Hand-over after the visit: sub-micro analog hobby servo

The customer supplies control sets to a large maker of ready-to-fly model aircraft and faces price talks there every year. They want a sub-micro analog hobby servo to move control surfaces and tilt mechanisms, 100,000 a year, each one interchangeable with the next. Nobody will trim or match parts by hand.

**It must fit**
- A plate cut-out of 21.9 x 12.4 mm, with two M2 screws 27.3 mm apart. The output axis lies on the screws' line, 4.75 mm from their midpoint.
- At most 14 mm below the plate's top face and 15 mm above it, arm included; 34 mm overall along the screw line.
- Spare arms already on sale: 20-tooth spline, 3.9 mm across.
- 1 mm pushrod wire, at a choice of radii from 5 to 12 mm.
- A receiver with 0.64 mm square pins at 2.54 mm pitch (JR universal plug), 180 mm away. It gives 4.8 to 6 V and pulses of 1 to 2 ms.

**It must do**
- 60 degrees in 0.10 s, unloaded, at 4.8 V.
- 0.07 N m stalled and 0.023 N m working at 4.8 V, which means 0.18 kg on the outermost pushrod hole.
- Survive a stall at 6 V, 0.09 N m, without losing teeth.
- At least 100 degrees of travel on normal pulses, and no damage if it is driven past that.
- No more than 3 degrees of free play at the arm.
- Take a 30 N thumb push when the arm is fitted.
- Sell in the 5 g class: 5 g without lead and plug.

It flies in fair weather, is stored in dry rooms and comes out on damp mornings. Sealing isn't asked for.

We mould small plastic parts and assemble them at the bench. Our moulds open in a straight line, without side slides, and our presses can't fill ABS walls thinner than 1 mm.

**Design reasoning**

## What the numbers ask for

The hardest case is a stall at 6 V: 0.09 N m at the output. On an arm hole at 4.4 mm that is 0.09 / 0.0044 = 20 N sideways; at 12.4 mm it is 7 N. The working load of 0.18 kg at 12.4 mm needs 0.18 x 9.81 x 0.0124 = 0.022 N m.

The cut-out sets the plan. With 0.2 mm clearance all round, the case is 21.5 x 12 mm, and its output axis is 6 mm from one end.

## Motor and reduction

An 8 x 8 mm coreless motor gives 26,000 rpm and 0.5 mN m stalled at 4.8 V. A reduction of 221 turns this into:

- 26,000 / 221 = 118 rpm, or 60 degrees in 0.085 s, which leaves 0.015 s for starting;
- 0.5 x 221 x 0.65 = 72 mN m stalled, taking 65% efficiency.

At 6 V the torque rises to 0.09 N m. At 14 ohms the motor then draws 6 / 14 = 0.43 A, well within the plug's 3 A.

## Fitting four gear stages into 12 mm of width

| Choice | Taken | Alternative | Why it loses |
|---|---|---|---|
| Shafts | Gears alternate between the output axis and one pin, 5.6 mm apart | One shaft per gear, in line | 5.13 + 3 x 5.6 = 21.9 mm between end axes, longer than the case |
| Stages | Four | Three equal ones, about 9 to 54 teeth | Output module falls from 0.386 to 0.18; root stress nearly doubles at the same face |
| Motor | Upright, beside the pin | Lying | Needs a crown gear, whose mesh depends on the motor's end position |
| Position sensor | Potentiometer on the output axis | Geared to the output | Another mesh of play in the reading |
| Case | Three pieces, open upward and downward | Closed tub and cover | The gear deck becomes a separate piece between motor and gears |

The potentiometer's 1.2 mm shaft does three jobs: it reads the output, locates the output gear from below and carries the second gear. The motor, potentiometer and board hang under the deck; the gears run above it.

## Teeth that survive a stall

Tooth force is torque over the wheel's pitch radius. Root stress is force / (face x module x 0.3), with 0.3 as a rough form factor. Losses are shared equally between the stages.

| Teeth | Module | Face | Force | Root stress |
|---|---|---|---|---|
| 9 to 48 | 0.18 | 0.6 mm | 0.7 N | 22 MPa |
| 10 to 44 | 0.207 | 1.1 mm | 2.6 N | 38 MPa |
| 9 to 27 | 0.311 | 1.9 mm | 7.6 N | 43 MPa |
| 7 to 22 | 0.386 | 4 mm | 21 N | 45 MPa |

Damp nylon yields at about 45 MPa and acetal at about 65. Nylon therefore serves for the motor pinion and first gear; the other three gears are acetal. Faces widen toward the output as the force grows.

## Keeping free play down

Each mesh has 0.03 mm of backlash. The free gears have 0.03 mm of bore play, which asks for ground core pins in the moulds.

Nylon swells by about 0.7% between dry moulding and room air. Over 5.6 mm that is 0.04 mm, more than the backlash. The nylon moulds are therefore cut smaller, and the mouldings are conditioned in warm water before gauging and assembly.

## Where side loads, pushes and overtravel go

The output gear's 4.2 mm journal runs in a 4.26 mm bore in the cover. A lug on the gear meets two ribs there, 95 degrees either side of centre. They overlap by 1.6 x 0.5 mm, so a stall against a stop presses with 0.09 / 0.0039 = 23 N, or 29 MPa.

A push on the arm must not tear the potentiometer from its glue. The gear's bore floor stands on the shaft's end, and the load continues through the potentiometer's two feet and the board into two ribs of the cap. At 30 N the floor carries 30 / 0.60 mm2 = 50 MPa.

The 1 mm gear pin is pressed into the deck and enters a blind socket in the cover. That socket has 0.15 mm of end room and bears on only 0.54 mm of the pin, so the pin is bought at 12 ±0.05 mm.

## Pieces and how they are made

At 100,000 a year each plastic piece made here, except the label, earns a mould. All moulds open along the output axis. The case needs 0.8 mm walls: at ABS's 1 mm, the second wheel would touch the lips that locate the cover, which it now clears by 0.13 mm. Nylon fills the thinner wall.

| Piece | Material | Process and what it asks |
|---|---|---|
| Cover, middle case, cap | PA6 | Moulded; draft, no undercuts |
| Motor pinion, first gear | PA6 | Moulded; gates off the running faces |
| Second, third, output gears | Acetal | As above |
| Horn | PA6 | Moulded; ribs open downward |
| Label | PET film | Die cut |
| Control board | FR4 | Etched, placed and reflowed in panels |
| Motor, potentiometer, pin, screws, plug and lead | – | Bought |

Four 1 x 15 mm screws clamp all three case pieces and reach 3.3 mm into the cover, where they form their thread. Snap hooks would need undercuts in the side walls. The screw heads sit in 0.6 mm corner seats.

## Board and wires

The board carries an analog servo amplifier and an H-bridge, and the potentiometer's pins solder straight into it. The three-core lead, about 210 mm long, leaves through a notch in the cap. A pull draws its bead of adhesive against the wall. No wire crosses a moving joint.

The motor's wires are 0.45 mm thick, but the gap between can and board is 0.4 mm. The board must go in before the motor, with slack in the wires for soldering.

## Assembly and service

1. Press the pinion on the motor; solder the potentiometer to the board.
2. From below, glue in the potentiometer with its board, then the motor. Solder the motor's wires and the lead to the board, add the adhesive bead and fit the cap.
3. From above, press in the pin and drop on the first, second and third gears, with grease.
4. Turn the shaft's flat toward the pin and push on the output gear with its lug pointing away from the pin. The flat keys it, so the sensor needs no adjusting afterwards.
5. Lower the cover and drive the four screws.
6. Add the label, horn and horn screw, then sweep the full travel.

The gears can be reached again by removing the horn and the four screws. The glued motor and potentiometer aren't meant to be replaced.

## Check against the brief

- **Mounting, spline, plug and lead:** met; 0.2 mm clearance in the cut-out, screw holes 27.3 mm apart, 20 teeth on 3.9 mm, sockets at 2.54 mm, and a 210 mm lead for 180.
- **Room:** met; 12.3 mm below the plate's top face, 13.2 above it to the horn screw's head, 30.9 overall.
- **Pushrod radii:** met; five holes from 4.4 to 12.4 mm.
- **Speed:** to be tested; 0.085 s plus starting time. At working torque it slows to about 0.13 s.
- **Torque and payload:** to be tested; 0.072 N m rests on the assumed efficiency.
- **Stall at 6 V:** to be tested; all teeth calculate below yield, even with notch and rim (51 MPa in acetal, 36 in nylon), with the first gear's nylon pinion closest. A pushrod in the inner hole also bends the potentiometer's shaft, to an estimated 430 MPa, so the shaft is hardened.
- **Travel:** to be tested; set for 117 degrees on normal pulses, with 190 between stops. Held against a stop at 6 V, the motor makes 6 x 0.43 = 2.6 W of heat; how long it stands that isn't shown, and if too briefly, the board needs a stall cut-out.
- **Free play:** to be tested; estimated at 2.0 degrees, 2.5 at the limits of the centres, and 2.4 in very damp air; about 2.9 with both.
- **Dry storage:** not shown; a case that dries out fully draws the gear axes up to 0.04 mm closer, more than the backlash. Whether the gears still turn freely must be calculated. If they don't, the case needs a nylon that swells less, such as PA12; even 0.01 mm more backlash in each mesh would take the worst free play from 2.9 to about 3.1 degrees.
- **Thumb push:** to be tested; over the hub, the output gear's floor sees 50 MPa against acetal's 65, and the potentiometer is rated for 50 N. A push on the arm's tip would also bend the shaft; that stress has yet to be worked out.
- **Mass:** missed; estimated at 5.6 g against 5 g. Before release, 0.6 g must come off the motor (1.5 g), the case screws (0.4 g) and the case mouldings together, without loss of torque, or the customer must accept 5.6 g. The model doesn't have this saving yet; it still shows the 5.6 g design.
- **Yearly volume and interchangeability:** to be tested; no piece is trimmed or matched by hand, but the nylon ones need conditioning, a step that can't be skipped. The price talks still need a unit cost.

There is no slip clutch, so a crash can still strip teeth; ask the customer whether spare gear sets would do. The control loop's timing and the motor's polarity must be confirmed on the first sample.

design.py (build123d, millimetres) builds the pieces and their assembly, and ends with product, the parts list, where each made piece names the folder of its shop programs.

FILE: design.py
"""Sub-micro analog servo, 5 g class. z is the output shaft; the label end points to -y."""
from math import atan, cos, pi, radians, sin, sqrt, tan

from build123d import *


# ---- Nylon pieces have their drawn sizes in room air. Their moulds are cut smaller by what they swell,
# and they are conditioned in warm water before they are gauged and assembled.
NYLON_SWELL = 0.007                         # from dry as moulded to 2.7% of water

# ---- Case: three mouldings, located on each other by lips
CASE_L, CASE_W, CASE_H = 21.5, 12, 20
CAP_H, MIDDLE_H, COVER_H = 3, 9.3, 4.7
END_Y = 6                                   # output axis to the nearer end wall
CASE_Y = END_Y - CASE_L / 2
SEAM_Z = CAP_H + MIDDLE_H                   # upper seam
CORNER_R, EDGE_R, SEAM_BREAK = 0.8, 0.3, 0.08
DRAFT, RIB_DRAFT = 0.5, 1
NARROWING = MIDDLE_H * tan(radians(DRAFT))  # a side, from the lower seam to the upper
WALL, RIB_T, INNER_R = 0.8, 0.8, 0.25
LIP_H, COVER_LIP_H, LIP_PLAY = 0.6, 1.2, 0.05  # the cover meets its lips before it meets the gear pin
LEAD_IN, BREAK = 0.3, 0.15                  # where one piece enters another, and on other edges
TOWER_R, LOBE_R = 5.85, 3
TOWER_H = CASE_H - SEAM_Z                   # above the upper seam
TAB_W, TAB_L, TAB_T, TAB_R, TAB_EDGE_R, TAB_BLEND = 9.6, 4.7, 1.6, 0.8, 0.2, 0.3
TAB_HOLE_D, TAB_HOLE_PITCH = 2.2, 27.3      # M2 mounting screws
LABEL_W, LABEL_L, LABEL_T, LABEL_R, LABEL_Y = 9.5, 5.4, 0.1, 0.2, -12.1

# ---- Case screws, 1 x 15 thread-forming, from below into the cover
SEAT_R, SEAT_DEPTH = 1.3, 0.6               # the cap's corners are cut back for the heads
SCREW_INSET, BOSS_R, CAP_BOSS_R = 1.45, 1.35, 2.1
SCREW_D, SCREW_L, SCREW_PITCH, SCREW_HEAD_D, SCREW_HEAD_H = 1, 15, 0.32, 1.9, 0.55
SCREW_CLEAR_D, SCREW_PILOT_D, SCREW_ROOM = 1.15, 0.8, 0.5
SCREW_XY = [(sx * (CASE_W / 2 - SCREW_INSET), CASE_Y + sy * (CASE_L / 2 - SCREW_INSET)) for sx in (-1, 1) for sy in (-1, 1)]

# ---- Gear deck, sunk below the upper seam
DECK_TOP, DECK_T = 9.5, 0.6
DECK_Z = DECK_TOP - DECK_T
PAD_H, PAD_D, PAD_FLAT = 0.2, 3, 1          # thrust pads; the tall one is flatted to clear the first wheel
LIP_YS = [CASE_Y + side * (CASE_L / 2 - SCREW_INSET - BOSS_R - LIP_PLAY - RIB_T / 2) for side in (-1, 1)]  # against the bosses

# ---- Gear train: four involute spur stages on three shafts, 221 : 1, greased
PIN_Y = -5.6                                # the gear pin stands under the lobe
TEETH = [(9, 48), (10, 44), (9, 27), (7, 22)]  # pinion and wheel, from the motor on
MOTOR_MODULE = 0.18
MODULES = [MOTOR_MODULE] + [2 * -PIN_Y / sum(pair) for pair in TEETH[1:]]
MOTOR_Y = PIN_Y - MOTOR_MODULE * sum(TEETH[0]) / 2
# The moulds hold the centres within 0.03, and their ground core pins hold the bores within 0.01.
# With that and every play taken up, a mesh opens by about 0.08 and keeps a contact ratio of 1.04 or more.
BACKLASH, TIP_CLEARANCE, CENTRE_TOLERANCE = 0.03, 0.05, 0.03
PRESSURE_ANGLES = [20, 25, 25, 25]
SHIFTS = [0.5, 0.35, 0.4, 0.2]              # of the pinion, in modules; the wheel has the opposite
ADDENDA = [(0.85, 1.2), (0.9, 1.1), (0.9, 1.05), (0.95, 0.9)]  # pinion and wheel, in modules
# A stall at 6 V (0.09 N m on one tooth of an opened mesh, with notch and rim) peaks at 51 MPa in the acetal roots and 36 in the nylon ones.
WHEEL_T = [0.6, 1.1, 1.9, 4]                # face widths
WHEEL_GAP, END_FLOAT = 0.35, 0.15           # between two wheels, and over the hubs of the second and third gears
WHEEL_Z = [DECK_TOP + PAD_H + sum(WHEEL_T[:k]) + k * WHEEL_GAP for k in range(4)]
WHEELS_TOP = WHEEL_Z[3] + WHEEL_T[3]
GEAR_TOP = [WHEEL_Z[2], WHEEL_Z[3] - END_FLOAT, WHEELS_TOP]
GATE_R, GATES, DIMPLE_D, DIMPLE_DEPTH = 2.3, 3, 1, 0.15  # the gates' stubs lie in dimples, clear of the thrust faces
PIN_D, SHAFT_D, BORE_PLAY = 1, 1.2, 0.03    # gear pin, potentiometer shaft, and the play of what spins on them
PIN_L, PIN_Z, PIN_BOSS_D = 12, 7.35, 3      # hardened pin, shut in between two blind seats
PIN_L_TOLERANCE = 0.05                      # its ends are ground
SOCKET_D, SOCKET_ROOM, SOCKET_BOSS_D = 1.01, 0.15, 2.3  # the pin's seat in the cover
PRESS, PIN_PRESS = 0.04, 0.02               # on the motor's knurl, and of the pin in the deck
KEY_PRESS, PILOT_PLAY = 0.02, 0.01          # of the output gear on the shaft's flatted end, and on the round under it
PINION_L, PINION_BORE_L, PINION_Z = 2, 1.4, WHEEL_Z[0]  # the motor's shaft bottoms in the blind bore
KNURL_D, KNURL_RIDGES = 0.72, 10            # on the end of the motor's shaft
RATIO = [wheel / pinion for pinion, wheel in TEETH]

# ---- Output gear and its stops
TRAVEL, HORN_ANGLE = 190, 3
JOURNAL_D, JOURNAL_PLAY, SHOULDER_GAP = 4.2, 0.06, 0.2  # the last under the horn
LUG_R, LUG_ANGLE, STOP_ANGLE = (3.1, 4.7), 2 * 360 / TEETH[3][1], 25  # the lug stands on two filled tooth gaps that never mesh
RECESS_R, RECESS_DEPTH, RELIEF_R = (1.7, 2.7), 2.4, 3.55  # the gates lie in a shallow relief round the recess
SPLINE_D, SPLINE_ROOT_D, SPLINE_TEETH, SPLINE_PRESS, SPLINE_L = 3.9, 3.5, 20, 0.02, 2.5  # 20T sub-micro spline

# ---- Horn and its screw
HORN_Z, HORN_H, HUB_R = 21.2, 4, 3.25
HORN_REACH, TIP_W, TIP_R, TIP_T = 14.6, 3.5, 1.6, 1.2
ARM_T, ARM_RIB_T, ARM_ROOT_W, ARM_ROOT_T = 1, 0.7, 6.1, 4
HORN_HOLE_D, HORN_HOLES, HORN_HOLE_R, HORN_HOLE_PITCH = 1.1, 5, 4.4, 2
WELL_D, WELL_DEPTH, WELL_R = 4.3, 0.7, 0.3
HORN_HEAD_D, HORN_HEAD_H, HEAD_EDGE_R = 2.8, 1, 0.2
HORN_SCREW_D, HORN_SCREW_L, HORN_SCREW_PITCH, HORN_CLEAR_D, HORN_PILOT_D = 1.6, 4, 0.5, 1.8, 1.28
HORN_SCREW_Z = HORN_Z + HORN_H - WELL_DEPTH

# ---- Motor and potentiometer hang under the deck; the cap's floor backs the motor
MOTOR_D, MOTOR_L, MOTOR_NOSE_D, MOTOR_NOSE_H, MOTOR_SHAFT_D = 8, 8, 2.5, 0.6, 0.7
POT_D, POT_H, POT_FLAT_Y, POT_FOOT = 8.6, 3, -3.7, (0.5, 1.2)
POT_PINS, POT_PIN_D, POT_PIN_L = [(k * 1.5, -3.1) for k in (-1, 0, 1)], 0.45, 2.9
# The hardened shaft is round where it is bent (430 MPa at a 6 V stall in the horn's inner hole); only its end is flatted.
POT_SHAFT_TOP, FLAT_L, FLAT_RAMP, FLAT_Y = 19.2, 1.5, 0.45, 0.35
SEAT_PLAY, NOSE_PLAY, BUSH_PLAY = 0.05, 0.03, 0.02  # the last inside the motor and the potentiometer
POT_RIB_H, CRADLE_H, CRADLE_Y = 2.9, 3, -8.6

# ---- Board, soldered on the potentiometer's pins and carried by keys of the cap
# A push on the horn goes down the shaft, and through the potentiometer's two feet and the board into two ribs of the cap.
BOARD_T, BOARD_PLAY, BOARD_R, MOTOR_GAP = 0.8, 0.15, 0.5, 0.4
BOARD_Z = CAP_H + LIP_H
LEDGE_X, LEDGE_Y = POT_D / 2 + SEAT_PLAY, -6.6
FOOT_X, BACKING_X = 4, (3.5, 4.8)
WIRE_D, POT_HOLE_D = 0.45, 0.7
KEY_X = 4.2
KEY_YS = LIP_YS + [LEDGE_Y]
MOTOR_PADS = [(3.3, -5.6), (-3.3, -5.6)]    # red and blue
WIRE_LOOP = [(1.2, -4.9, 1.3), (0.9, -2.9, 1.2), (2.3, -1.2, 1.4), (3.9, -2.5, 2.1)]  # each motor wire's slack under the board
LEAD_PAD_PITCH, LEAD_PAD_Y, LEAD_PAD_L, MOTOR_PAD_L = 1.3, 1.3, 1.8, 1.4
BEAD_W, BEAD_L, BEAD_H, BEAD_Y = 4.6, 1.2, 2.2, 4.4

# ---- Lead and plug (JR universal: three sockets at 2.54 for 0.64 square pins)
CORE_D, CORE_PLAY = 0.9, 0.06
LEAD_Z = CAP_H - CORE_D / 2 - CORE_PLAY     # where it leaves the case
PLUG_L, PLUG_W, PLUG_T, PLUG_PITCH = 14.5, 7.9, 2.7, 2.54
GRIP_L, GRIP_STEP, PLUG_KEY, MOUTH_W = 5, 0.05, 0.7, 1.1
DENT_X, DENT_L, DENT_W, DENT_DEPTH = 3, 2.2, 0.9, 0.1  # shallow dent in the grip
LATCH_PROFILE = [(7, 0), (7, 0.2), (8.9, 0.2), (9.5, 0.65), (10, 0.65), (10.9, 0.35), (10.9, 0)]  # along the plug, depth
CHANNEL_W, NOSE_T, BARB_H = 1.7, 0.6, 0.3
SOCKET_W, SOCKET_L, CONTACT_T, CRIMP_X, CRIMP_L = 1.6, 4.2, 0.2, 1.5, 4
PLUG_AT, PLUG_TURN = (-22.6, 0.2, 3.96), (98, -37, 170)
LEAD_PATH = [
    (0, 6.6, 2.5, 0), (2, 11, 2.2, -68), (4.4, 12, 2.3, -70), (7.9, 11, 3, -90), (11, 7, 3.7, -90),
    (14.4, 3.8, 4.4, -90), (18.4, 1.2, 5.4, -90), (22.4, -1.4, 6, -90), (24.3, -4.4, 6.6, -65), (24.2, -8.5, 6.8, -55),
    (22.3, -12, 6.2, -40), (19.2, -15.8, 5.6, -50), (16.3, -20.2, 4.8, -50), (13, -25.1, 3.6, -40), (10.1, -27.8, 2.8, -45),
    (6.8, -29.3, 1.9, -25), (3.5, -30.3, 1.5, 30), (0.6, -29.5, 1.5, 70), (-0.1, -26.6, 1.5, 65), (1.9, -22.1, 1.4, 55),
    (6.5, -15.9, 1.5, 75), (11.8, -10.6, 1.5, 70), (16.7, -8, 1.4, 70), (21.8, -7, 1.4, 80), (25.9, -8.1, 1.5, 90),
    (29.4, -11.2, 2, 90), (32.9, -14.1, 2.2, 105), (34.6, -16.9, 2.6, 125), (34.2, -20.3, 2.8, 135), (32.5, -24, 2.8, 135),
    (29.2, -28.3, 2.6, 130), (24.1, -32.6, 2.4, 135), (18.7, -35.7, 2.1, 135), (12.4, -38.1, 1.8, 125), (6.8, -39.5, 1.5, 110),
    (2, -38.8, 1.4, 90), (-0.9, -34.9, 1.6, 100), (-3.2, -30.4, 1.3, 115), (-6.7, -24.2, 1.5, 115), (-10.1, -18, 1.8, 105),
    (-13.5, -12.2, 2.3, 100), (-16.9, -7.4, 2.9, 100), (-19.2, -4.1, 3.3, 100)]

UP = (Align.CENTER, Align.CENTER, Align.MIN)
DOWN = (Align.CENTER, Align.CENTER, Align.MAX)


def level(z):
    return Plane.XY.offset(z)


def outline(inset, z):
    """The case's plan, inset from its nominal size."""
    with BuildSketch(level(z)) as plan:
        with Locations((0, CASE_Y)):
            RectangleRounded(CASE_W - 2 * inset, CASE_L - 2 * inset, max(CORNER_R - inset, EDGE_R))
    return plan.sketch


def corners(radius, z):
    """Four corner fields, each rounded about its screw."""
    reach = 2 * SCREW_INSET
    with BuildSketch(level(z)) as plan:
        for x, y in SCREW_XY:
            with Locations((x + reach * (1 if x > 0 else -1), y + reach * (1 if y > 0 else -1))):
                RectangleRounded(2 * (reach + radius), 2 * (reach + radius), radius)
    return plan.sketch


def room(inset, boss_r, z):
    """The plan of the room inside the walls and the screw bosses."""
    with BuildSketch(level(z)) as plan:
        add(outline(inset, 0))
        add(corners(boss_r, 0), mode=Mode.SUBTRACT)
    return plan.sketch


def sector(radii, middle, angle, z):
    """Part of a ring round the output axis."""
    inner, outer = ([(r * cos(radians(middle + a)), r * sin(radians(middle + a))) for a in (-angle / 2, 0, angle / 2)] for r in radii)
    with BuildSketch(level(z)) as plan:
        with BuildLine():
            ThreePointArc(*inner)
            Line(inner[2], outer[2])
            ThreePointArc(*outer[::-1])
            Line(outer[0], inner[0])
        make_face()
    return plan.sketch


def involute(stage, pinion, z):
    """The pinion or the wheel of a stage, with a tooth on +x. The flank ends where the mate's tip leaves it, in a full-round root."""
    m, alpha, own = MODULES[stage], radians(PRESSURE_ANGLES[stage]), 0 if pinion else 1
    shifts, centres, teeth = (SHIFTS[stage], -SHIFTS[stage]), m * sum(TEETH[stage]) / 2, TEETH[stage][own]
    base_r, mate_base_r = (m * TEETH[stage][k] / 2 * cos(alpha) for k in (own, 1 - own))
    tip_r, mate_tip_r = (m * (TEETH[stage][k] / 2 + shifts[k] + ADDENDA[stage][k]) for k in (own, 1 - own))
    half = (pi / 2 + 2 * shifts[own] * tan(alpha) - BACKLASH / m / 2) / teeth + tan(alpha) - alpha
    action = sqrt((centres - CENTRE_TOLERANCE) ** 2 - (base_r + mate_base_r) ** 2)
    first, last = max(action - sqrt(mate_tip_r ** 2 - mate_base_r ** 2), 0) / base_r, sqrt(tip_r ** 2 - base_r ** 2) / base_r
    rolls = [first + (last - first) * (k / 5) ** 0.7 for k in range(6)]
    flank = [(base_r / cos(atan(t)), half - t + atan(t)) for t in rolls]
    step = 2 * pi / teeth
    slope = step / 2 - half + first
    root_r = min(base_r * (1 / cos(slope) - tan(slope) + first), centres - mate_tip_r - TIP_CLEARANCE)

    def at(r, angle):
        return r * cos(angle), r * sin(angle)

    with BuildSketch(level(z)) as plan:
        with BuildLine():
            for middle in (k * step for k in range(teeth)):
                rising, falling = [at(r, middle - a) for r, a in flank], [at(r, middle + a) for r, a in flank[::-1]]
                Spline(*rising)
                ThreePointArc(rising[-1], at(tip_r, middle), falling[0])
                Spline(*falling)
                ThreePointArc(falling[-1], at(root_r, middle + step / 2), at(flank[0][0], middle + step - flank[0][1]))
        make_face()
    return plan.sketch


def pinion_teeth(stage, z, top):
    """A pinion from z to top, with the ends of its teeth chamfered for the wheel that is lowered over them."""
    tip_r = MODULES[stage] * (TEETH[stage][0] / 2 + SHIFTS[stage] + ADDENDA[stage][0])
    with BuildPart() as pinion:
        extrude(involute(stage, True, z), top - z, dir=(0, 0, 1))
        with BuildSketch(Plane.XZ):
            Polygon((tip_r - LEAD_IN, top), (tip_r + LEAD_IN, top - 2 * LEAD_IN), (tip_r + LEAD_IN, top), align=None)
        revolve(axis=Axis.Z, mode=Mode.SUBTRACT)
    return pinion.part


def serration(press, z):
    """The output spline, less its press."""
    tip, root, step = (SPLINE_D - press) / 2, (SPLINE_ROOT_D - press) / 2, 2 * pi / SPLINE_TEETH
    tooth = [(root, -0.38), (tip, -0.12), (tip, 0.12), (root, 0.38)]
    with BuildSketch(level(z)) as plan:
        Polygon(*[(r * cos((k + f) * step), r * sin((k + f) * step)) for k in range(SPLINE_TEETH) for r, f in tooth], align=None)
    return plan.sketch


def d_section(diameter, flat, z):
    """A round with a flat on its -y side."""
    with BuildSketch(level(z)) as plan:
        Circle(diameter / 2)
        with Locations((0, -flat)):
            Rectangle(diameter, diameter, align=(Align.CENTER, Align.MAX), mode=Mode.SUBTRACT)
    return plan.sketch


def keyed_end(press, play, z, top):
    """The potentiometer's shaft from z to top: round, with its play, then a ramp that turns it into line, then the flat, less its press."""
    key, flat, round_r = top - FLAT_L, FLAT_Y - press / 2, (SHAFT_D + play) / 2
    with BuildPart() as end:
        extrude(disc(0, 2 * round_r, z), key - z)
        extrude(disc(0, SHAFT_D - press, key), FLAT_L)
        chamfer(edges_at(end, top), BREAK)
        with BuildSketch(Plane.YZ):
            Polygon((-flat, top), (-round_r, top), (-round_r, key - FLAT_RAMP), (-flat, key), align=None)
        extrude(amount=SHAFT_D, both=True, mode=Mode.SUBTRACT)
    return end.part


def patch(x, y, size_x, size_y, z):
    with BuildSketch(level(z)) as plan:
        with Locations((x, y)):
            Rectangle(size_x, size_y)
    return plan.sketch


def disc(y, diameter, z):
    with BuildSketch(level(z)) as plan:
        with Locations((0, y)):
            Circle(diameter / 2)
    return plan.sketch


def edges_at(part, z):
    return part.edges().filter_by(lambda e: abs(e.bounding_box().min.Z - z) < 1e-4 and abs(e.bounding_box().max.Z - z) < 1e-4)


def hollow(plan, depth, draft):
    """A drafted pocket with a rounded floor, to be taken from a moulding; a negative depth goes down."""
    mouth = plan.face().center().Z
    with BuildPart() as pocket:
        extrude(plan, abs(depth), taper=draft)
        fillet(edges_at(pocket, mouth + abs(depth)), INNER_R)
        if depth < 0:
            mirror(about=level(mouth), mode=Mode.REPLACE)
    return pocket.part


def pocket_rib(x, y, size_x, size_y, z):
    """A rib of the potentiometer's pocket, hanging from z, with a lead-in on the side of the output axis."""
    with BuildPart() as rib:
        extrude(patch(x, y, size_x, size_y, z), -POT_RIB_H, taper=DRAFT)
        chamfer(edges_at(rib, z - POT_RIB_H).sort_by(lambda e: e.center().length)[0], LEAD_IN)
    return rib.part


def make_top_cover():
    """Gear cover with tower, lobe and mounting tabs; z = 0 is the upper seam."""
    ceiling, tower_ceiling, foot = COVER_H - WALL, TOWER_H - WALL, COVER_H - 2 * EDGE_R
    with BuildPart() as cover:
        extrude(outline(NARROWING, 0), COVER_H, taper=DRAFT)
        fillet(edges_at(cover, COVER_H), EDGE_R)
        # Mounting tabs, blended into the end walls
        with BuildPart() as tabs:
            with BuildSketch():
                with Locations((0, CASE_Y)):
                    RectangleRounded(TAB_W, CASE_L + 2 * TAB_L, TAB_R)
            extrude(amount=TAB_T, taper=RIB_DRAFT)
            fillet(edges_at(tabs, TAB_T), TAB_EDGE_R)
        fillet(cover.edges(Select.NEW).filter_by(lambda e: e.center().Z > TAB_T / 4), TAB_BLEND)
        chamfer(edges_at(cover, 0), SEAM_BREAK)
        with Locations((0, CASE_Y, TAB_T)):
            with GridLocations(0, TAB_HOLE_PITCH, 1, 2):
                CounterSinkHole(TAB_HOLE_D / 2, TAB_HOLE_D / 2 + BREAK, TAB_T)
        # Tower and lobe
        with BuildSketch(level(foot)) as tower:
            with Locations(Rotation(0, 0, -90)):
                Circle(TOWER_R)
            with Locations(Location((0, PIN_Y), 90)):
                Circle(LOBE_R)
            fillet(tower.vertices(), EDGE_R)
        extrude(amount=TOWER_H - foot, taper=RIB_DRAFT)
        fillet(cover.edges(Select.NEW), EDGE_R)
        fillet(edges_at(cover, TOWER_H), EDGE_R)
        # Gear room
        add(hollow(room(NARROWING + WALL, BOSS_R, 0), ceiling, DRAFT), mode=Mode.SUBTRACT)
        with BuildPart(level(foot - WALL), mode=Mode.SUBTRACT) as tower_room:
            depth = TOWER_H - foot
            Cone(TOWER_R - WALL, TOWER_R - WALL - depth * tan(radians(RIB_DRAFT)), depth, align=UP)
            fillet(edges_at(tower_room, tower_ceiling), INNER_R)
        extrude(disc(PIN_Y, 2 * (LOBE_R - WALL), ceiling), tower_ceiling - ceiling, taper=RIB_DRAFT, mode=Mode.SUBTRACT)
        # Output bearing, pin socket and the two travel stops
        thrust, bore_r = WHEELS_TOP + END_FLOAT - SEAM_Z, (JOURNAL_D + JOURNAL_PLAY) / 2
        extrude(disc(PIN_Y, SOCKET_BOSS_D, thrust), tower_ceiling - thrust)
        chamfer(edges_at(cover, thrust), BREAK)
        extrude(disc(0, 2 * (bore_r + WALL), thrust), tower_ceiling - thrust)
        for side in (-1, 1):
            middle = 90 + side * (TRAVEL + LUG_ANGLE + STOP_ANGLE) / 2
            stop = sector((bore_r + WALL / 2, TOWER_R - WALL / 2), middle, STOP_ANGLE, thrust + LIP_PLAY)
            extrude(stop, tower_ceiling - thrust - LIP_PLAY, dir=(0, 0, 1))
        with Locations(Location((0, 0, thrust), (180, 0, 0))):
            CounterSinkHole(bore_r, bore_r + LEAD_IN, TOWER_H - thrust)
        with Locations(Location((0, PIN_Y, thrust), (180, 0, 0))):
            CounterSinkHole(SOCKET_D / 2, SOCKET_D / 2 + LEAD_IN, PIN_Z + PIN_L + SOCKET_ROOM - SEAM_Z - thrust, counter_sink_angle=110)
        # Pilot holes for the case screws
        with Locations(*[Location((x, y, 0), (180, 0, 0)) for x, y in SCREW_XY]):
            CounterSinkHole(SCREW_PILOT_D / 2, SCREW_CLEAR_D / 2, SEAT_DEPTH + SCREW_L + SCREW_ROOM - SEAM_Z)
    return cover.part


def make_middle_case():
    """Walls and gear deck, with seats for motor, potentiometer and board under it; z = 0 is the lower seam."""
    deck, top, reach = DECK_Z - CAP_H, DECK_TOP - CAP_H, CASE_W / 2 - WALL / 2
    with BuildPart() as case:
        extrude(outline(0, 0), MIDDLE_H, taper=DRAFT)
        chamfer(edges_at(case, 0) + edges_at(case, MIDDLE_H), SEAM_BREAK)
        # Sunk deck, four lips for the cover, and the pads that the first two gears run on
        lip_x = CASE_W / 2 - NARROWING - WALL - LIP_PLAY - RIB_T / 2
        with BuildSketch(level(MIDDLE_H)):
            add(room(NARROWING + WALL + LIP_PLAY, BOSS_R + LIP_PLAY, 0))
            for y in LIP_YS:
                with Locations(*[(side * (lip_x + RIB_T / 2), y + (RIB_T if y > 0 else -RIB_T) / 2) for side in (-1, 1)]):
                    Rectangle(2 * RIB_T, 2 * RIB_T, mode=Mode.SUBTRACT)
        extrude(amount=top - MIDDLE_H, taper=DRAFT, mode=Mode.SUBTRACT)
        with Locations(*[(side * lip_x, y, MIDDLE_H) for side in (-1, 1) for y in LIP_YS]):
            Box(RIB_T, RIB_T, COVER_LIP_H, align=UP)
        chamfer(edges_at(case, MIDDLE_H + COVER_LIP_H), LEAD_IN)
        extrude(disc(PIN_Y, PAD_D, top), PAD_H)
        extrude(d_section(PAD_D, PAD_FLAT, top), WHEEL_Z[1] - DECK_TOP)
        # Room under the deck
        add(hollow(room(WALL, BOSS_R, 0), deck, DRAFT), mode=Mode.SUBTRACT)
        # Potentiometer pocket: a cross wall on its flat, an end rib and two side ribs
        add(pocket_rib(0, POT_FLAT_Y - SEAT_PLAY - RIB_T / 2, 2 * reach, RIB_T, deck))
        add(pocket_rib(0, (LEDGE_X + reach) / 2, RIB_T, reach - LEDGE_X, deck))
        for side in (-1, 1):
            add(pocket_rib(side * (LEDGE_X + reach) / 2, 0, reach - LEDGE_X, RIB_T, deck))
            # Ribs over and behind the board
            extrude(patch(side * (LEDGE_X + reach) / 2, LEDGE_Y, reach - LEDGE_X, RIB_T, deck), BOARD_Z + BOARD_T + BOARD_PLAY - DECK_Z, taper=DRAFT)
            extrude(patch(side * (LEDGE_X + reach) / 2, CRADLE_Y, reach - LEDGE_X, RIB_T + 2 * LIP_PLAY, deck), BOARD_Z - DECK_Z, taper=DRAFT)
        extrude(disc(PIN_Y, PIN_BOSS_D, deck), PIN_Z - WALL - DECK_Z, taper=DRAFT)
        # Motor cradle: an arched wall across the case, and a shallow groove in the end wall
        with BuildPart() as arch:
            with BuildSketch(level(deck)):
                with Locations((0, MOTOR_Y)):
                    Circle(MOTOR_D / 2 + WALL)
                with Locations((0, CRADLE_Y)):
                    Rectangle(CASE_W, CASE_L, align=(Align.CENTER, Align.MAX), mode=Mode.SUBTRACT)
                    Rectangle(2 * (LEDGE_X + 2 * BREAK), RIB_T)
            extrude(amount=-CRADLE_H, taper=DRAFT)
            with Locations(Location((0, MOTOR_Y, deck - CRADLE_H), (180, 0, 0))):
                CounterSinkHole(MOTOR_D / 2, MOTOR_D / 2 + SEAT_PLAY + LEAD_IN, CRADLE_H)
        extrude(disc(MOTOR_Y, MOTOR_D + 2 * SEAT_PLAY, deck), -deck, taper=-DRAFT, mode=Mode.SUBTRACT)
        # Bores for the potentiometer's shaft and the motor's nose, the pin's seat and the screws' ways
        for y, d in ((0, SHAFT_D + BORE_PLAY), (MOTOR_Y, MOTOR_NOSE_D + NOSE_PLAY)):
            with Locations(Location((0, y, deck), (180, 0, 0))):
                CounterSinkHole(d / 2, d / 2 + LEAD_IN, WHEEL_Z[1] - DECK_Z, counter_sink_angle=110)
        with Locations((0, PIN_Y, top + PAD_H)):
            CounterSinkHole((PIN_D - PIN_PRESS) / 2, PIN_D / 2 + LEAD_IN, WHEEL_Z[0] - PIN_Z, counter_sink_angle=110)
        with BuildSketch(level(MIDDLE_H / 2)) as ways:
            with Locations(*SCREW_XY):
                Circle(SCREW_CLEAR_D / 2)
        extrude(ways.sketch, MIDDLE_H / 2, both=True, taper=-DRAFT, mode=Mode.SUBTRACT)
    return case.part


def lead_notch(outward):
    """The way of the ribbon through the cap's end wall."""
    with BuildPart() as notch:
        with BuildSketch(Plane.XZ.offset(WALL + BREAK - END_Y)):
            with Locations((0, CAP_H - CORE_D - 2 * CORE_PLAY)):
                Trapezoid(3 * CORE_D + 6 * CORE_PLAY, CORE_D + LIP_H, 90 - 3 * RIB_DRAFT, rotation=180, align=(Align.CENTER, Align.MAX))
        extrude(amount=-(WALL + BREAK + outward))
    return notch.part


def make_bottom_cap():
    """Shallow cap with the screw seats and the lead's notch; z = 0 is its underside."""
    key_end, reach = CASE_W / 2 - WALL - LIP_PLAY, CASE_W / 2 - WALL / 2
    with BuildPart() as cap:
        extrude(outline(0, CAP_H), -CAP_H, taper=DRAFT)
        extrude(corners(SEAT_R, 0), SEAT_DEPTH, mode=Mode.SUBTRACT)
        chamfer(edges_at(cap, CAP_H), SEAM_BREAK)
        fillet(edges_at(cap, 0), BREAK)
        # Room, and six keys that enter the middle case; four of them carry the board
        add(hollow(room(WALL, CAP_BOSS_R, CAP_H), WALL - CAP_H, DRAFT), mode=Mode.SUBTRACT)
        for side in (-1, 1):
            for y in KEY_YS:
                extrude(patch(side * (KEY_X + reach) / 2, y, reach - KEY_X, RIB_T, WALL), CAP_H - WALL)
                extrude(patch(side * (KEY_X + key_end) / 2, y, key_end - KEY_X, RIB_T, CAP_H), LIP_H)
        chamfer(edges_at(cap, BOARD_Z), LEAD_IN)
        # Two ribs back the potentiometer's feet, and a pocket takes the motor's end
        for side in (-1, 1):
            extrude(patch(side * (BACKING_X[0] + reach) / 2, 0, reach - BACKING_X[0], RIB_T, WALL), CAP_H - WALL)
            extrude(patch(side * sum(BACKING_X) / 2, 0, BACKING_X[1] - BACKING_X[0], RIB_T, CAP_H), LIP_H)
        with BuildPart(mode=Mode.SUBTRACT) as pocket:
            extrude(disc(MOTOR_Y, MOTOR_D + 4 * SEAT_PLAY, WALL), CAP_H - WALL, taper=-DRAFT)
            chamfer(edges_at(pocket, WALL), WALL / 2)
        # The lead leaves by this notch; a pull on it draws its bead of adhesive against the wall
        add(lead_notch(WALL), mode=Mode.SUBTRACT)
        with Locations(*[Location((x, y, SEAT_DEPTH), (180, 0, 0)) for x, y in SCREW_XY]):
            CounterSinkHole(SCREW_CLEAR_D / 2, SCREW_CLEAR_D / 2 + SEAM_BREAK, CAP_H)
    return cap.part


def make_motor_pinion():
    """Closed on top, where it is gated."""
    with BuildPart() as pinion:
        add(pinion_teeth(0, 0, PINION_L))
        with Locations(Rotation(180, 0, 0)):
            CounterSinkHole((KNURL_D - PRESS) / 2, KNURL_D / 2 + SEAT_PLAY, PINION_BORE_L, counter_sink_angle=30)
    return pinion.part


def compound_gear(stage, shaft_d):
    """The wheel of one stage under the pinion of the next; it spins free on its shaft."""
    height, bore_r = GEAR_TOP[stage] - WHEEL_Z[stage], (shaft_d + BORE_PLAY) / 2
    with BuildPart() as gear:
        extrude(involute(stage, False, 0), WHEEL_T[stage], dir=(0, 0, 1))
        add(pinion_teeth(stage + 1, WHEEL_T[stage], height))
        with PolarLocations(GATE_R, GATES):
            Cone(DIMPLE_D / 2 + DIMPLE_DEPTH, DIMPLE_D / 2, DIMPLE_DEPTH, align=UP, mode=Mode.SUBTRACT)
        with Locations(Rotation(180, 0, 0)):
            CounterSinkHole(bore_r, bore_r + LEAD_IN * tan(radians(35)), height, counter_sink_angle=70)
    return gear.part


def make_first_gear():
    return compound_gear(0, PIN_D)


def make_second_gear():
    return compound_gear(1, SHAFT_D)


def make_third_gear():
    return compound_gear(2, PIN_D)


def make_output_gear():
    """Last wheel, stop lug, journal and spline in one; z = 0 is the wheel's underside."""
    face, shoulder = WHEEL_T[3], HORN_Z - SHOULDER_GAP - WHEEL_Z[3]
    lug, top = CASE_H - WALL - END_FLOAT - WHEEL_Z[3], HORN_Z + SPLINE_L - WHEEL_Z[3]
    with BuildPart() as gear:
        extrude(involute(3, False, 0).rotate(Axis.Z, 90), face, dir=(0, 0, 1))
        extrude(disc(0, JOURNAL_D, face), shoulder - face)
        fillet(edges_at(gear, face).sort_by(SortBy.LENGTH)[-1], BREAK)
        chamfer(edges_at(gear, shoulder), LEAD_IN, (JOURNAL_D - SPLINE_D) / 3, reference=gear.faces().filter_by(GeomType.CYLINDER).sort_by(Axis.Z)[-1])
        extrude(sector(LUG_R, 90, LUG_ANGLE, 0), lug, dir=(0, 0, 1))
        for radius, depth in ((RELIEF_R, DIMPLE_DEPTH), (RECESS_R[1], RECESS_DEPTH)):
            with BuildSketch():
                Circle(radius)
                Circle(RECESS_R[0], mode=Mode.SUBTRACT)
            extrude(amount=depth, mode=Mode.SUBTRACT)
        fillet(edges_at(gear, RECESS_DEPTH), 1.6 * INNER_R)
        extrude(serration(0, shoulder), top - shoulder)
        with BuildSketch(Plane.XZ):
            Polygon((SPLINE_ROOT_D / 2 - BREAK, top), (JOURNAL_D / 2, top - (JOURNAL_D - SPLINE_ROOT_D) / 2 - BREAK), (JOURNAL_D / 2, top), align=None)
        revolve(axis=Axis.Z, mode=Mode.SUBTRACT)
        # Keyed bore, whose floor stands on the end of the potentiometer's shaft, and the horn screw's pilot
        add(keyed_end(KEY_PRESS, PILOT_PLAY, 0, POT_SHAFT_TOP - WHEEL_Z[3]), mode=Mode.SUBTRACT)
        chamfer(edges_at(gear, 0).filter_by(lambda e: e.center().length < SHAFT_D), LEAD_IN)
        with Locations((0, 0, top)):
            CounterSinkHole(HORN_PILOT_D / 2, HORN_CLEAR_D / 2, HORN_SCREW_L + SCREW_ROOM - (HORN_SCREW_Z - HORN_Z - SPLINE_L))
    return gear.part


def arm_plan(inset, z):
    """The horn's tapering arm."""
    root, tip, reach = ARM_ROOT_W / 2 - inset, TIP_W / 2 - inset, HORN_REACH - inset
    with BuildSketch(level(z)) as plan:
        Polygon((-root, 0), (-tip, -reach), (tip, -reach), (root, 0), align=None)
        fillet(plan.vertices().group_by(Axis.Y)[0], TIP_R - inset)
    return plan.sketch


def make_horn():
    """Single arm with two tapering edge ribs; z = 0 is the hub's underside."""
    with BuildPart() as horn:
        with BuildSketch(level(HORN_H)) as plan:
            add(arm_plan(0, 0))
            Circle(HUB_R)
            fillet(plan.vertices().filter_by(lambda v: -HUB_R < v.Y < -0.1), HUB_R)
        extrude(amount=-HORN_H, taper=DRAFT)
        fillet(edges_at(horn, HORN_H), EDGE_R)
        # The ribs shallow toward the tip, and the arm is hollow between them
        with BuildPart(mode=Mode.PRIVATE) as relief:
            with BuildSketch(Plane.YZ):
                Polygon((0, HORN_H - ARM_ROOT_T), (-HORN_REACH, HORN_H - TIP_T), (-HORN_REACH, -ARM_T), (0, -ARM_T), align=None)
            extrude(amount=ARM_ROOT_W, both=True)
            extrude(arm_plan(ARM_RIB_T, 0), HORN_H - ARM_T, taper=DRAFT)
            with Locations((0, 0, -ARM_T)):
                Cylinder(HUB_R, HORN_H + ARM_T, align=UP, mode=Mode.SUBTRACT)
        add(relief.part, mode=Mode.SUBTRACT)
        with Locations(*[(0, -HORN_HOLE_R - k * HORN_HOLE_PITCH, HORN_H) for k in range(HORN_HOLES)]):
            Hole(HORN_HOLE_D / 2, HORN_H)
        with Locations((0, 0, HORN_H)):
            CounterBoreHole(HORN_CLEAR_D / 2, WELL_D / 2, WELL_DEPTH, HORN_H)
        fillet(horn.edges().filter_by(GeomType.CIRCLE).filter_by(lambda e: abs(e.radius - WELL_D / 2) < 1e-4), WELL_R)
        # Spline socket with its lead-in
        extrude(serration(SPLINE_PRESS, 0), SPLINE_L, mode=Mode.SUBTRACT)
        Cone(JOURNAL_D / 2, SPLINE_ROOT_D / 2 - BREAK, (JOURNAL_D - SPLINE_ROOT_D) / 2 + BREAK, align=UP, mode=Mode.SUBTRACT)
    return horn.part


def make_label():
    with BuildPart() as label:
        with BuildSketch():
            RectangleRounded(LABEL_W, LABEL_L, LABEL_R)
        extrude(amount=LABEL_T)
    return label.part


def make_control_board():
    """The bare board; its origin lies on the output axis."""
    edge = CRADLE_Y + RIB_T / 2 + BOARD_PLAY
    with BuildPart() as board:
        with BuildSketch() as plan:
            add(room(WALL + BOARD_PLAY, BOSS_R + BOARD_PLAY, 0))
            with Locations((0, edge)):
                Rectangle(CASE_W, CASE_L, align=(Align.CENTER, Align.MAX), mode=Mode.SUBTRACT)
            with Locations((0, MOTOR_Y)):
                Circle(MOTOR_D / 2 + MOTOR_GAP, mode=Mode.SUBTRACT)
            fillet(plan.vertices().group_by(Axis.Y)[0], BOARD_R)
            with Locations(*POT_PINS):
                Circle(POT_HOLE_D / 2, mode=Mode.SUBTRACT)
        extrude(amount=BOARD_T)
    return board.part


def make_strain_relief():
    """A bead of adhesive over the lead; z = 0 is the board's underside."""
    with BuildPart() as bead:
        Box(BEAD_W, BEAD_L, BEAD_H, align=DOWN)
        fillet(bead.edges().filter_by(lambda e: e.center().Z < -BEAD_H / 4), BEAD_L / 3)
        with BuildSketch(Plane.XZ):
            with Locations((0, LEAD_Z - BOARD_Z)):
                SlotCenterToCenter(2 * CORE_D, CORE_D)
        extrude(amount=BEAD_L, both=True, mode=Mode.SUBTRACT)
    return bead.part


def make_motor():
    """Can, magnet and end cap; z = 0 is the front face."""
    with BuildPart() as motor:
        Cylinder(MOTOR_D / 2, MOTOR_L, align=DOWN)
        chamfer(motor.edges().filter_by(GeomType.CIRCLE), EDGE_R)
        Cylinder(MOTOR_NOSE_D / 2, MOTOR_NOSE_H, align=UP)
        with Locations((0, 0, MOTOR_NOSE_H)):
            Hole((MOTOR_SHAFT_D + BUSH_PLAY) / 2, MOTOR_L - WALL + MOTOR_NOSE_H)
    return motor.part


def make_motor_rotor():
    """The shaft, with a straight knurl where the pinion sits; the end cap's thrust plate backs it."""
    with BuildPart() as rotor:
        extrude(disc(0, MOTOR_SHAFT_D, WALL - MOTOR_L), MOTOR_L - WALL + PINION_Z + PINION_BORE_L - DECK_Z)
        chamfer(rotor.edges().filter_by(GeomType.CIRCLE), BREAK)
        with BuildSketch(level(PINION_Z - DECK_Z)):
            with PolarLocations(KNURL_D / 2 - BREAK, KNURL_RIDGES):
                RegularPolygon(BREAK, 4)
        extrude(amount=PINION_BORE_L - 2 * BREAK)
    return rotor.part


def make_potentiometer():
    """Body with its flat, two feet and three pins; z = 0 is the front face."""
    with BuildPart() as pot:
        extrude(d_section(POT_D, -POT_FLAT_Y, 0), -POT_H)
        chamfer(edges_at(pot, 0), LEAD_IN)
        with Locations((0, 0, -POT_H)):
            with GridLocations(2 * FOOT_X, 0, 2, 1):
                Box(*POT_FOOT, DECK_Z - POT_H - BOARD_Z - BOARD_T, align=DOWN)
            with Locations(*POT_PINS):
                Cylinder(POT_PIN_D / 2, POT_PIN_L, align=DOWN)
        chamfer(edges_at(pot, -POT_H - POT_PIN_L), BREAK)
        Hole((SHAFT_D + BUSH_PLAY) / 2, POT_H - WALL)
    return pot.part


def make_potentiometer_shaft():
    return keyed_end(0, 0, WALL - POT_H, POT_SHAFT_TOP - DECK_Z)


def make_gear_pin():
    with BuildPart() as pin:
        Cylinder(PIN_D / 2, PIN_L, align=UP)
        chamfer(pin.edges().filter_by(GeomType.CIRCLE), PIN_D / 10)
    return pin.part


def cross_screw(d, length, head_d, head_h):
    """Pan head with a cross recess; z = 0 is the face under the head."""
    with BuildPart() as screw:
        Cylinder(head_d / 2, head_h, align=UP)
        fillet(edges_at(screw, head_h), HEAD_EDGE_R)
        Cylinder(d / 2, length, align=DOWN)
        chamfer(edges_at(screw, -length), d / 5)
        for plane in (Plane.XZ, Plane.YZ):
            with BuildSketch(plane):
                Polygon((-0.36 * head_d, head_h), (-d / 6, head_h / 5), (d / 6, head_h / 5), (0.36 * head_d, head_h), align=None)
            extrude(amount=head_d / 12, both=True, mode=Mode.SUBTRACT)
    return screw.part


def make_case_screw():
    return cross_screw(SCREW_D, SCREW_L, SCREW_HEAD_D, SCREW_HEAD_H)


def make_horn_screw():
    return cross_screw(HORN_SCREW_D, HORN_SCREW_L, HORN_HEAD_D, HORN_HEAD_H)


def make_plug_housing():
    """x runs from the wire end to the nose; the two key chamfers are on +z, the latches on -z."""
    with BuildPart() as plug:
        Box(PLUG_L, PLUG_W - 2 * GRIP_STEP, PLUG_T - 2 * GRIP_STEP, align=(Align.MIN, Align.CENTER, Align.CENTER))
        chamfer(plug.edges().filter_by(Axis.X).group_by(Axis.Z)[-1], PLUG_KEY)
        chamfer(plug.faces().sort_by(Axis.X)[-1].edges(), EDGE_R)
        Box(GRIP_L, PLUG_W, PLUG_T, align=(Align.MIN, Align.CENTER, Align.CENTER))
        with BuildSketch(level(PLUG_T / 2)):
            with Locations((DENT_X, 0)):
                SlotOverall(DENT_L, DENT_W)
        extrude(amount=-DENT_DEPTH, mode=Mode.SUBTRACT)
        with GridLocations(0, PLUG_PITCH, 1, 3):
            Box(PLUG_L - NOSE_T, CHANNEL_W, CHANNEL_W, align=(Align.MIN, Align.CENTER, Align.CENTER), mode=Mode.SUBTRACT)
            Box(PLUG_L, MOUTH_W, MOUTH_W, align=(Align.MIN, Align.CENTER, Align.CENTER), mode=Mode.SUBTRACT)
            # A barb behind each socket
            with Locations((LATCH_PROFILE[2][0], 0, -CHANNEL_W / 2)):
                Box(CHANNEL_W / 2, CHANNEL_W, BARB_H, align=UP)
        with BuildSketch(Plane.XZ):
            Polygon(*[(x, depth - PLUG_T / 2) for x, depth in LATCH_PROFILE], align=None)
        extrude(amount=PLUG_W, both=True, mode=Mode.SUBTRACT)
    return plug.part


def make_socket_contact():
    """Crimp barrel, neck and box socket, on the housing's origin."""
    front, along = PLUG_L - NOSE_T, (Align.MAX, Align.CENTER, Align.CENTER)
    with BuildPart() as contact:
        with Locations((front, 0, 0)):
            Box(SOCKET_L, SOCKET_W, SOCKET_W, align=along)
            Box(SOCKET_L, SOCKET_W - 2 * CONTACT_T, SOCKET_W / 2 - CONTACT_T, align=along, mode=Mode.SUBTRACT)
        with Locations((front, 0, (SOCKET_W - CONTACT_T) / 2)):
            Box(front - CRIMP_X, SOCKET_W / 2, CONTACT_T, align=along)
        with BuildSketch(Plane.YZ.offset(CRIMP_X)):
            Circle(SOCKET_W / 2 - CONTACT_T / 4)
            Circle((CORE_D + CORE_PLAY) / 2, mode=Mode.SUBTRACT)
        extrude(amount=CRIMP_L)
    return contact.part


def gear_angles():
    """How far the motor pinion and the three compound gears stand turned, so that every stage is in mesh."""
    angles, wheel = [], HORN_ANGLE + 90
    for (on_pinion, on_wheel), toward in zip(TEETH[::-1], (-90, 90, -90, -90)):
        wheel = (toward + 180 + (180 - (wheel - toward) * on_wheel) / on_pinion) % 360
        angles.insert(0, wheel)
    return angles


def lead_core(side):
    """One core from its pad to its contact: side is 1 for white, 0 for red, -1 for black."""
    plug = Location(PLUG_AT, PLUG_TURN)
    ends = [(plug * Pos(x, -side * PLUG_PITCH, 0)).position for x in (0, CRIMP_X, CRIMP_X + CRIMP_L / 2)]
    middle = [Vector(row[:3]) for row in LEAD_PATH] + [plug.position]
    way = [["case", [-side * LEAD_PAD_PITCH, LEAD_PAD_Y - LEAD_PAD_L / 2, BOARD_Z - CORE_D / 2], [0, 1, 0]], ["case", [-side * CORE_D, BEAD_Y - BEAD_L / 2, LEAD_Z], [0, 1, 0]],
           ["case", [-side * CORE_D, LEAD_PATH[0][1], LEAD_Z], [0, 1, 0]]]
    for before, here, after, row in zip(middle, middle[1:], middle[2:], LEAD_PATH[1:]):
        along = ((here - before).normalized() + (after - here).normalized()).normalized()
        left = Vector(0, 0, 1).cross(along).normalized()
        across = left * cos(radians(row[3])) + along.cross(left) * sin(radians(row[3]))
        way.append(["case", list(here + across * side * CORE_D), list(along)])
    inward, spreading = (ends[1] - ends[0]).normalized(), (ends[0] - Vector(way[-1][1])).normalized()
    return way + [["case", list(ends[0]), list((3 * inward + spreading).normalized())], *[["case", list(end), list(inward)] for end in ends[1:]]]


def motor_wire(pad):
    """From the motor's end cap through a loop to its pad, long enough to be soldered with motor and board out of the case."""
    side, out = (1 if pad[0] > 0 else -1), radians(25)
    start = Vector(side * MOTOR_D / 2 * sin(out), MOTOR_Y + MOTOR_D / 2 * cos(out), DECK_Z - MOTOR_L + 2 * EDGE_R)
    points = [start, *(Vector(side * x, y, z) for x, y, z in WIRE_LOOP), Vector(*pad, BOARD_Z - WIRE_D / 2)]
    ways = [[0, 1, 0], *(list((after - before).normalized()) for before, after in zip(points, points[2:])), [0, -1, 0]]
    return [["case", list(point), way] for point, way in zip(points, ways)]

if __name__ == "__main__":
    pinion_angle, first_angle, second_angle, third_angle = gear_angles()
    case_screw, contact, plug_place = make_case_screw(), make_socket_contact(), Location(PLUG_AT, PLUG_TURN)
    assembly = Compound(children=[
        Location((0, 0, CAP_H)) * make_middle_case(),  # Middle case-1
        Location((0, 0, SEAM_Z)) * make_top_cover(),  # Top cover-1
        Location((0, 0, 0)) * make_bottom_cap(),  # Bottom cap-1
        *[Location((x, y, SEAT_DEPTH), (180, 0, 0)) * case_screw for x, y in SCREW_XY],  # Case screw
        Location((0, LABEL_Y, SEAM_Z + COVER_H)) * make_label(),  # Label-1
        Location((0, MOTOR_Y, DECK_Z)) * make_motor(),  # Motor-1
        Location((0, MOTOR_Y, DECK_Z)) * make_motor_rotor(),  # Motor rotor-1
        Location((0, MOTOR_Y, PINION_Z), (0, 0, pinion_angle)) * make_motor_pinion(),  # Motor pinion-1
        Location((0, PIN_Y, PIN_Z)) * make_gear_pin(),  # Gear pin-1
        Location((0, PIN_Y, WHEEL_Z[0]), (0, 0, first_angle)) * make_first_gear(),  # First gear-1
        Location((0, 0, WHEEL_Z[1]), (0, 0, second_angle)) * make_second_gear(),  # Second gear-1
        Location((0, PIN_Y, WHEEL_Z[2]), (0, 0, third_angle)) * make_third_gear(),  # Third gear-1
        Location((0, 0, WHEEL_Z[3]), (0, 0, HORN_ANGLE)) * make_output_gear(),  # Output gear-1
        Location((0, 0, DECK_Z)) * make_potentiometer(),  # Potentiometer-1
        Location((0, 0, DECK_Z), (0, 0, HORN_ANGLE)) * make_potentiometer_shaft(),  # Potentiometer shaft-1
        Location((0, 0, HORN_Z), (0, 0, HORN_ANGLE)) * make_horn(),  # Horn-1
        Location((0, 0, HORN_SCREW_Z), (0, 0, -30)) * make_horn_screw(),  # Horn screw-1
        Location((0, 0, BOARD_Z)) * make_control_board(),  # Control board-1
        Location((0, BEAD_Y, BOARD_Z)) * make_strain_relief(),  # Strain relief-1
        plug_place * make_plug_housing(),  # Plug housing-1
        *[plug_place * Pos(0, k * PLUG_PITCH, 0) * contact for k in (-1, 0, 1)],  # Socket contact
    ])

    MOTOR = "coreless DC motor 8 x 8, 4.8 to 6 V, 14 ohm, 26000 rpm and 0.5 mN m stalled at 4.8 V, knurled 0.7 mm shaft"
    POT = "servo potentiometer 5 kohm, 8.6 mm, 220 degrees, solder pins, hardened 1.2 mm shaft with a flatted end, 50 N push"
    PLUG = "JR servo plug, 3 ways at 2.54, 6 V 3 A, crimped on a 30 AWG power and signal lead"
    ABOVE, BELOW = [0, 0, 1], [0, 0, -1]
    product = {
        "name": "Sub-micro analog servo, 5 g class",
        "yearly": 100000,
        "pieces": {
            "Middle case": {"folder": "middle_case", "material": "PA6", "finish": "#1c1c1e plastic"},
            "Top cover": {"folder": "top_cover", "material": "PA6", "finish": "#1c1c1e plastic"},
            "Bottom cap": {"folder": "bottom_cap", "material": "PA6", "finish": "#1c1c1e plastic"},
            "Label": {"folder": "label", "material": "PET", "finish": "#f0603a plastic"},
            "Motor pinion": {"folder": "motor_pinion", "material": "PA6", "finish": "#efeadb plastic"},
            "First gear": {"folder": "first_gear", "material": "PA6", "finish": "#efeadb plastic"},
            "Second gear": {"folder": "second_gear", "material": "acetal (POM)", "finish": "white plastic"},
            "Third gear": {"folder": "third_gear", "material": "acetal (POM)", "finish": "white plastic"},
            "Output gear": {"folder": "output_gear", "material": "acetal (POM)", "finish": "white plastic"},
            "Horn": {"folder": "horn", "material": "PA6", "finish": "white plastic"},
            "Control board": {"folder": "control_board", "material": "FR4", "finish": "green plastic"},
            "Motor": {"bought": MOTOR, "material": "steel", "finish": "nickel", "grams": 1.5},
            "Motor rotor": {"bought": MOTOR, "material": "steel", "finish": "steel", "grams": 0.04},
            "Potentiometer": {"bought": POT, "material": "PBT-GF30", "finish": "black plastic", "grams": 0.35},
            "Potentiometer shaft": {"bought": POT, "material": "stainless steel 420", "finish": "steel", "grams": 0.11},
            "Gear pin": {"bought": f"hardened and ground dowel pin {PIN_D} x {PIN_L}, length within {PIN_L_TOLERANCE}", "material": "steel", "finish": "steel", "grams": 0.07},
            "Case screw": {"bought": f"thread-forming screw {SCREW_D} x {SCREW_L}, cross pan head", "material": "steel", "finish": "nickel", "grams": 0.1,
                           "threads": [{"male": True, "d": SCREW_D, "pitch": -SCREW_PITCH, "from": [0, 0, SEAT_DEPTH - SEAM_Z], "to": [0, 0, -SCREW_L]}]},
            "Horn screw": {"bought": f"thread-forming screw {HORN_SCREW_D} x {HORN_SCREW_L}, cross pan head", "material": "steel", "finish": "blackened steel", "grams": 0.08,
                           "threads": [{"male": True, "d": HORN_SCREW_D, "pitch": -HORN_SCREW_PITCH, "from": [0, 0, 0], "to": [0, 0, -HORN_SCREW_L]}]},
            "Strain relief": {"bought": "bead of UV-curing adhesive", "material": "resin", "finish": "#e8e4d4 plastic", "grams": 0.01},
            "Plug housing": {"bought": PLUG, "material": "PA6", "finish": "#242426 plastic", "grams": 0.2},
            "Socket contact": {"bought": PLUG, "material": "phosphor bronze", "finish": "tin", "grams": 0.08},
        },
        "bodies": {
            "case": ["Middle case-1"],
            "output": ["Output gear-1", "Potentiometer shaft-1", "Horn-1", "Horn screw-1"],
            "third gear": ["Third gear-1"],
            "second gear": ["Second gear-1"],
            "first gear": ["First gear-1"],
            "rotor": ["Motor rotor-1", "Motor pinion-1"],
        },
        "joins": [
            ["Motor pinion-1", "Motor rotor-1", "press"],  # on the knurl
            ["Gear pin-1", "Middle case-1", "press"],  # the cover keeps it in
            ["Output gear-1", "Potentiometer shaft-1", "press"],  # keyed by the flat; the cover keeps it on
            ["Horn-1", "Output gear-1", "press"],  # snug on the spline; its screw keeps it on
            ["Motor-1", "Middle case-1", "glue"],
            ["Potentiometer-1", "Middle case-1", "glue"],  # against turning; the cap backs it
            ["Potentiometer-1", "Control board-1", "solder"],
            ["Strain relief-1", "Control board-1", "glue"],
            ["Label-1", "Top cover-1", "glue"],  # self-adhesive
        ],
        "joints": [
            {"name": "output", "type": "hinge", "on": "case", "moves": "output", "at": [0, 0, CASE_H], "axis": ABOVE,
             "range": [-TRAVEL / 2 - HORN_ANGLE, TRAVEL / 2 - HORN_ANGLE]},
            {"name": "third gear", "type": "hinge", "on": "case", "moves": "third gear", "at": [0, PIN_Y, WHEEL_Z[2]], "axis": ABOVE},
            {"name": "second gear", "type": "hinge", "on": "case", "moves": "second gear", "at": [0, 0, WHEEL_Z[1]], "axis": ABOVE},
            {"name": "first gear", "type": "hinge", "on": "case", "moves": "first gear", "at": [0, PIN_Y, WHEEL_Z[0]], "axis": ABOVE},
            {"name": "rotor", "type": "hinge", "on": "case", "moves": "rotor", "at": [0, MOTOR_Y, DECK_Z], "axis": ABOVE},
        ],
        "stops": [{"joint": "output", "at": side * TRAVEL / 2 - HORN_ANGLE, "between": ["Output gear-1", "Top cover-1"]} for side in (-1, 1)],
        "couples": [
            {"follows": "third gear", "drive": "output", "ratio": -RATIO[3], "between": ["Third gear-1", "Output gear-1"]},
            {"follows": "second gear", "drive": "third gear", "ratio": -RATIO[2], "between": ["Second gear-1", "Third gear-1"]},
            {"follows": "first gear", "drive": "second gear", "ratio": -RATIO[1], "between": ["First gear-1", "Second gear-1"]},
            {"follows": "rotor", "drive": "first gear", "ratio": -RATIO[0], "between": ["Motor pinion-1", "First gear-1"]},
        ],
        # At 4.8 V: 0.5 mN m x 221 x 65% is 0.07 N m stalled, of which a third is the working load; 26000 rpm gives 0.1 s for 60 degrees.
        "drives": [{"joint": "output", "by": ["Motor-1", "Motor rotor-1"], "rated": 0.023, "peak": 0.07, "speed": 600, "brake": False}],
        "tools": [{"on": "Horn-1", "payload_kg": 0.18,
                   "at": list((Rot(0, 0, HORN_ANGLE) * Pos(0, -HORN_HOLE_R - (HORN_HOLES - 1) * HORN_HOLE_PITCH, HORN_Z + HORN_H)).position)}],
        # Rails: 4.8 to 6 V (7 V at most), 0.43 A stalled, from the receiver through the plug and the red and black cores to J1, U1 and U2;
        #   2.45 V, 0.5 mA, from the servo amplifier U1 to the potentiometer and the pulse stretcher.
        # Motor: H-bridge U2 (11 V, 4 A peak, with overcurrent and heat cut-outs), pads M1, a red and a blue 32 AWG wire.
        #   Its inputs take 5.5 V at most, so U1 drives them through R7 and R8.
        # Potentiometer: its three pins stand in the board at RV1; its wiper goes to U1.
        # Command: 1 to 2 ms pulses on the white core to U1, for the middle 117 degrees.
        # There is no brake and no stop button: the drive ends with the pulses.
        "cables": [
            *[{"d": CORE_D, "finish": finish, "through": lead_core(side)} for side, finish in ((1, "#dcdcdc plastic"), (0, "#d0382e plastic"), (-1, "black plastic"))],
            *[{"d": WIRE_D, "finish": f"{colour} plastic", "through": motor_wire(pad)} for pad, colour in zip(MOTOR_PADS, ("red", "blue"))],
        ],
        "order": [
            {"put": ["Middle case-1"]},
            {"group": "sensor", "steps": [{"put": ["Control board-1"]}, {"put": ["Potentiometer-1", "Potentiometer shaft-1"], "from": ABOVE, "travel": 5}]},
            {"put": ["@sensor"], "from": BELOW, "travel": 20},
            {"group": "motor", "steps": [{"put": ["Motor-1", "Motor rotor-1"]}, {"put": ["Motor pinion-1"], "from": ABOVE, "travel": 5}]},
            {"put": ["@motor"], "from": BELOW, "travel": 15},  # after the board, so that its wires never pass the board's edge
            # The plug comes crimped on its lead, which is soldered on here with the motor's wires
            {"put": ["Plug housing-1", "Socket contact-1", "Socket contact-2", "Socket contact-3"], "from": ABOVE, "travel": 30},
            {"put": ["Strain relief-1"], "from": BELOW, "travel": 10},  # dispensed as a liquid and cured in place
            {"put": ["Bottom cap-1"], "from": BELOW, "travel": 10},  # the case stands on it from here on
            {"put": ["Gear pin-1"], "from": ABOVE, "travel": 12},
            {"put": ["First gear-1"], "from": ABOVE, "travel": 12},
            {"put": ["Second gear-1"], "from": ABOVE, "travel": 12},
            {"put": ["Third gear-1"], "from": ABOVE, "travel": 10},
            {"put": ["Output gear-1"], "from": ABOVE, "travel": 10},  # with the shaft's flat set toward the gear pin
            {"put": ["Top cover-1"], "from": ABOVE, "travel": 15},
            {"put": [f"Case screw-{k}" for k in (1, 2, 3, 4)], "from": BELOW, "travel": 20},
            {"put": ["Label-1"], "from": ABOVE, "travel": 10},
            {"put": ["Horn-1"], "from": ABOVE, "travel": 10},
            {"put": ["Horn screw-1"], "from": ABOVE, "travel": 10},
        ],
        "show": [{"move": {"output": 60}, "seconds": 1}, {"move": {"output": -60}, "seconds": 1.4}, {"move": {"output": 88}, "seconds": 1.4},
                 {"move": {"output": -94}, "seconds": 1.5}, {"move": {"output": 0}, "seconds": 1}],
        "spec": {"grams": 5.45, "volts": 4.8, "loads": [{"joint": "output", "newton_metres": 0.09}]},
    }
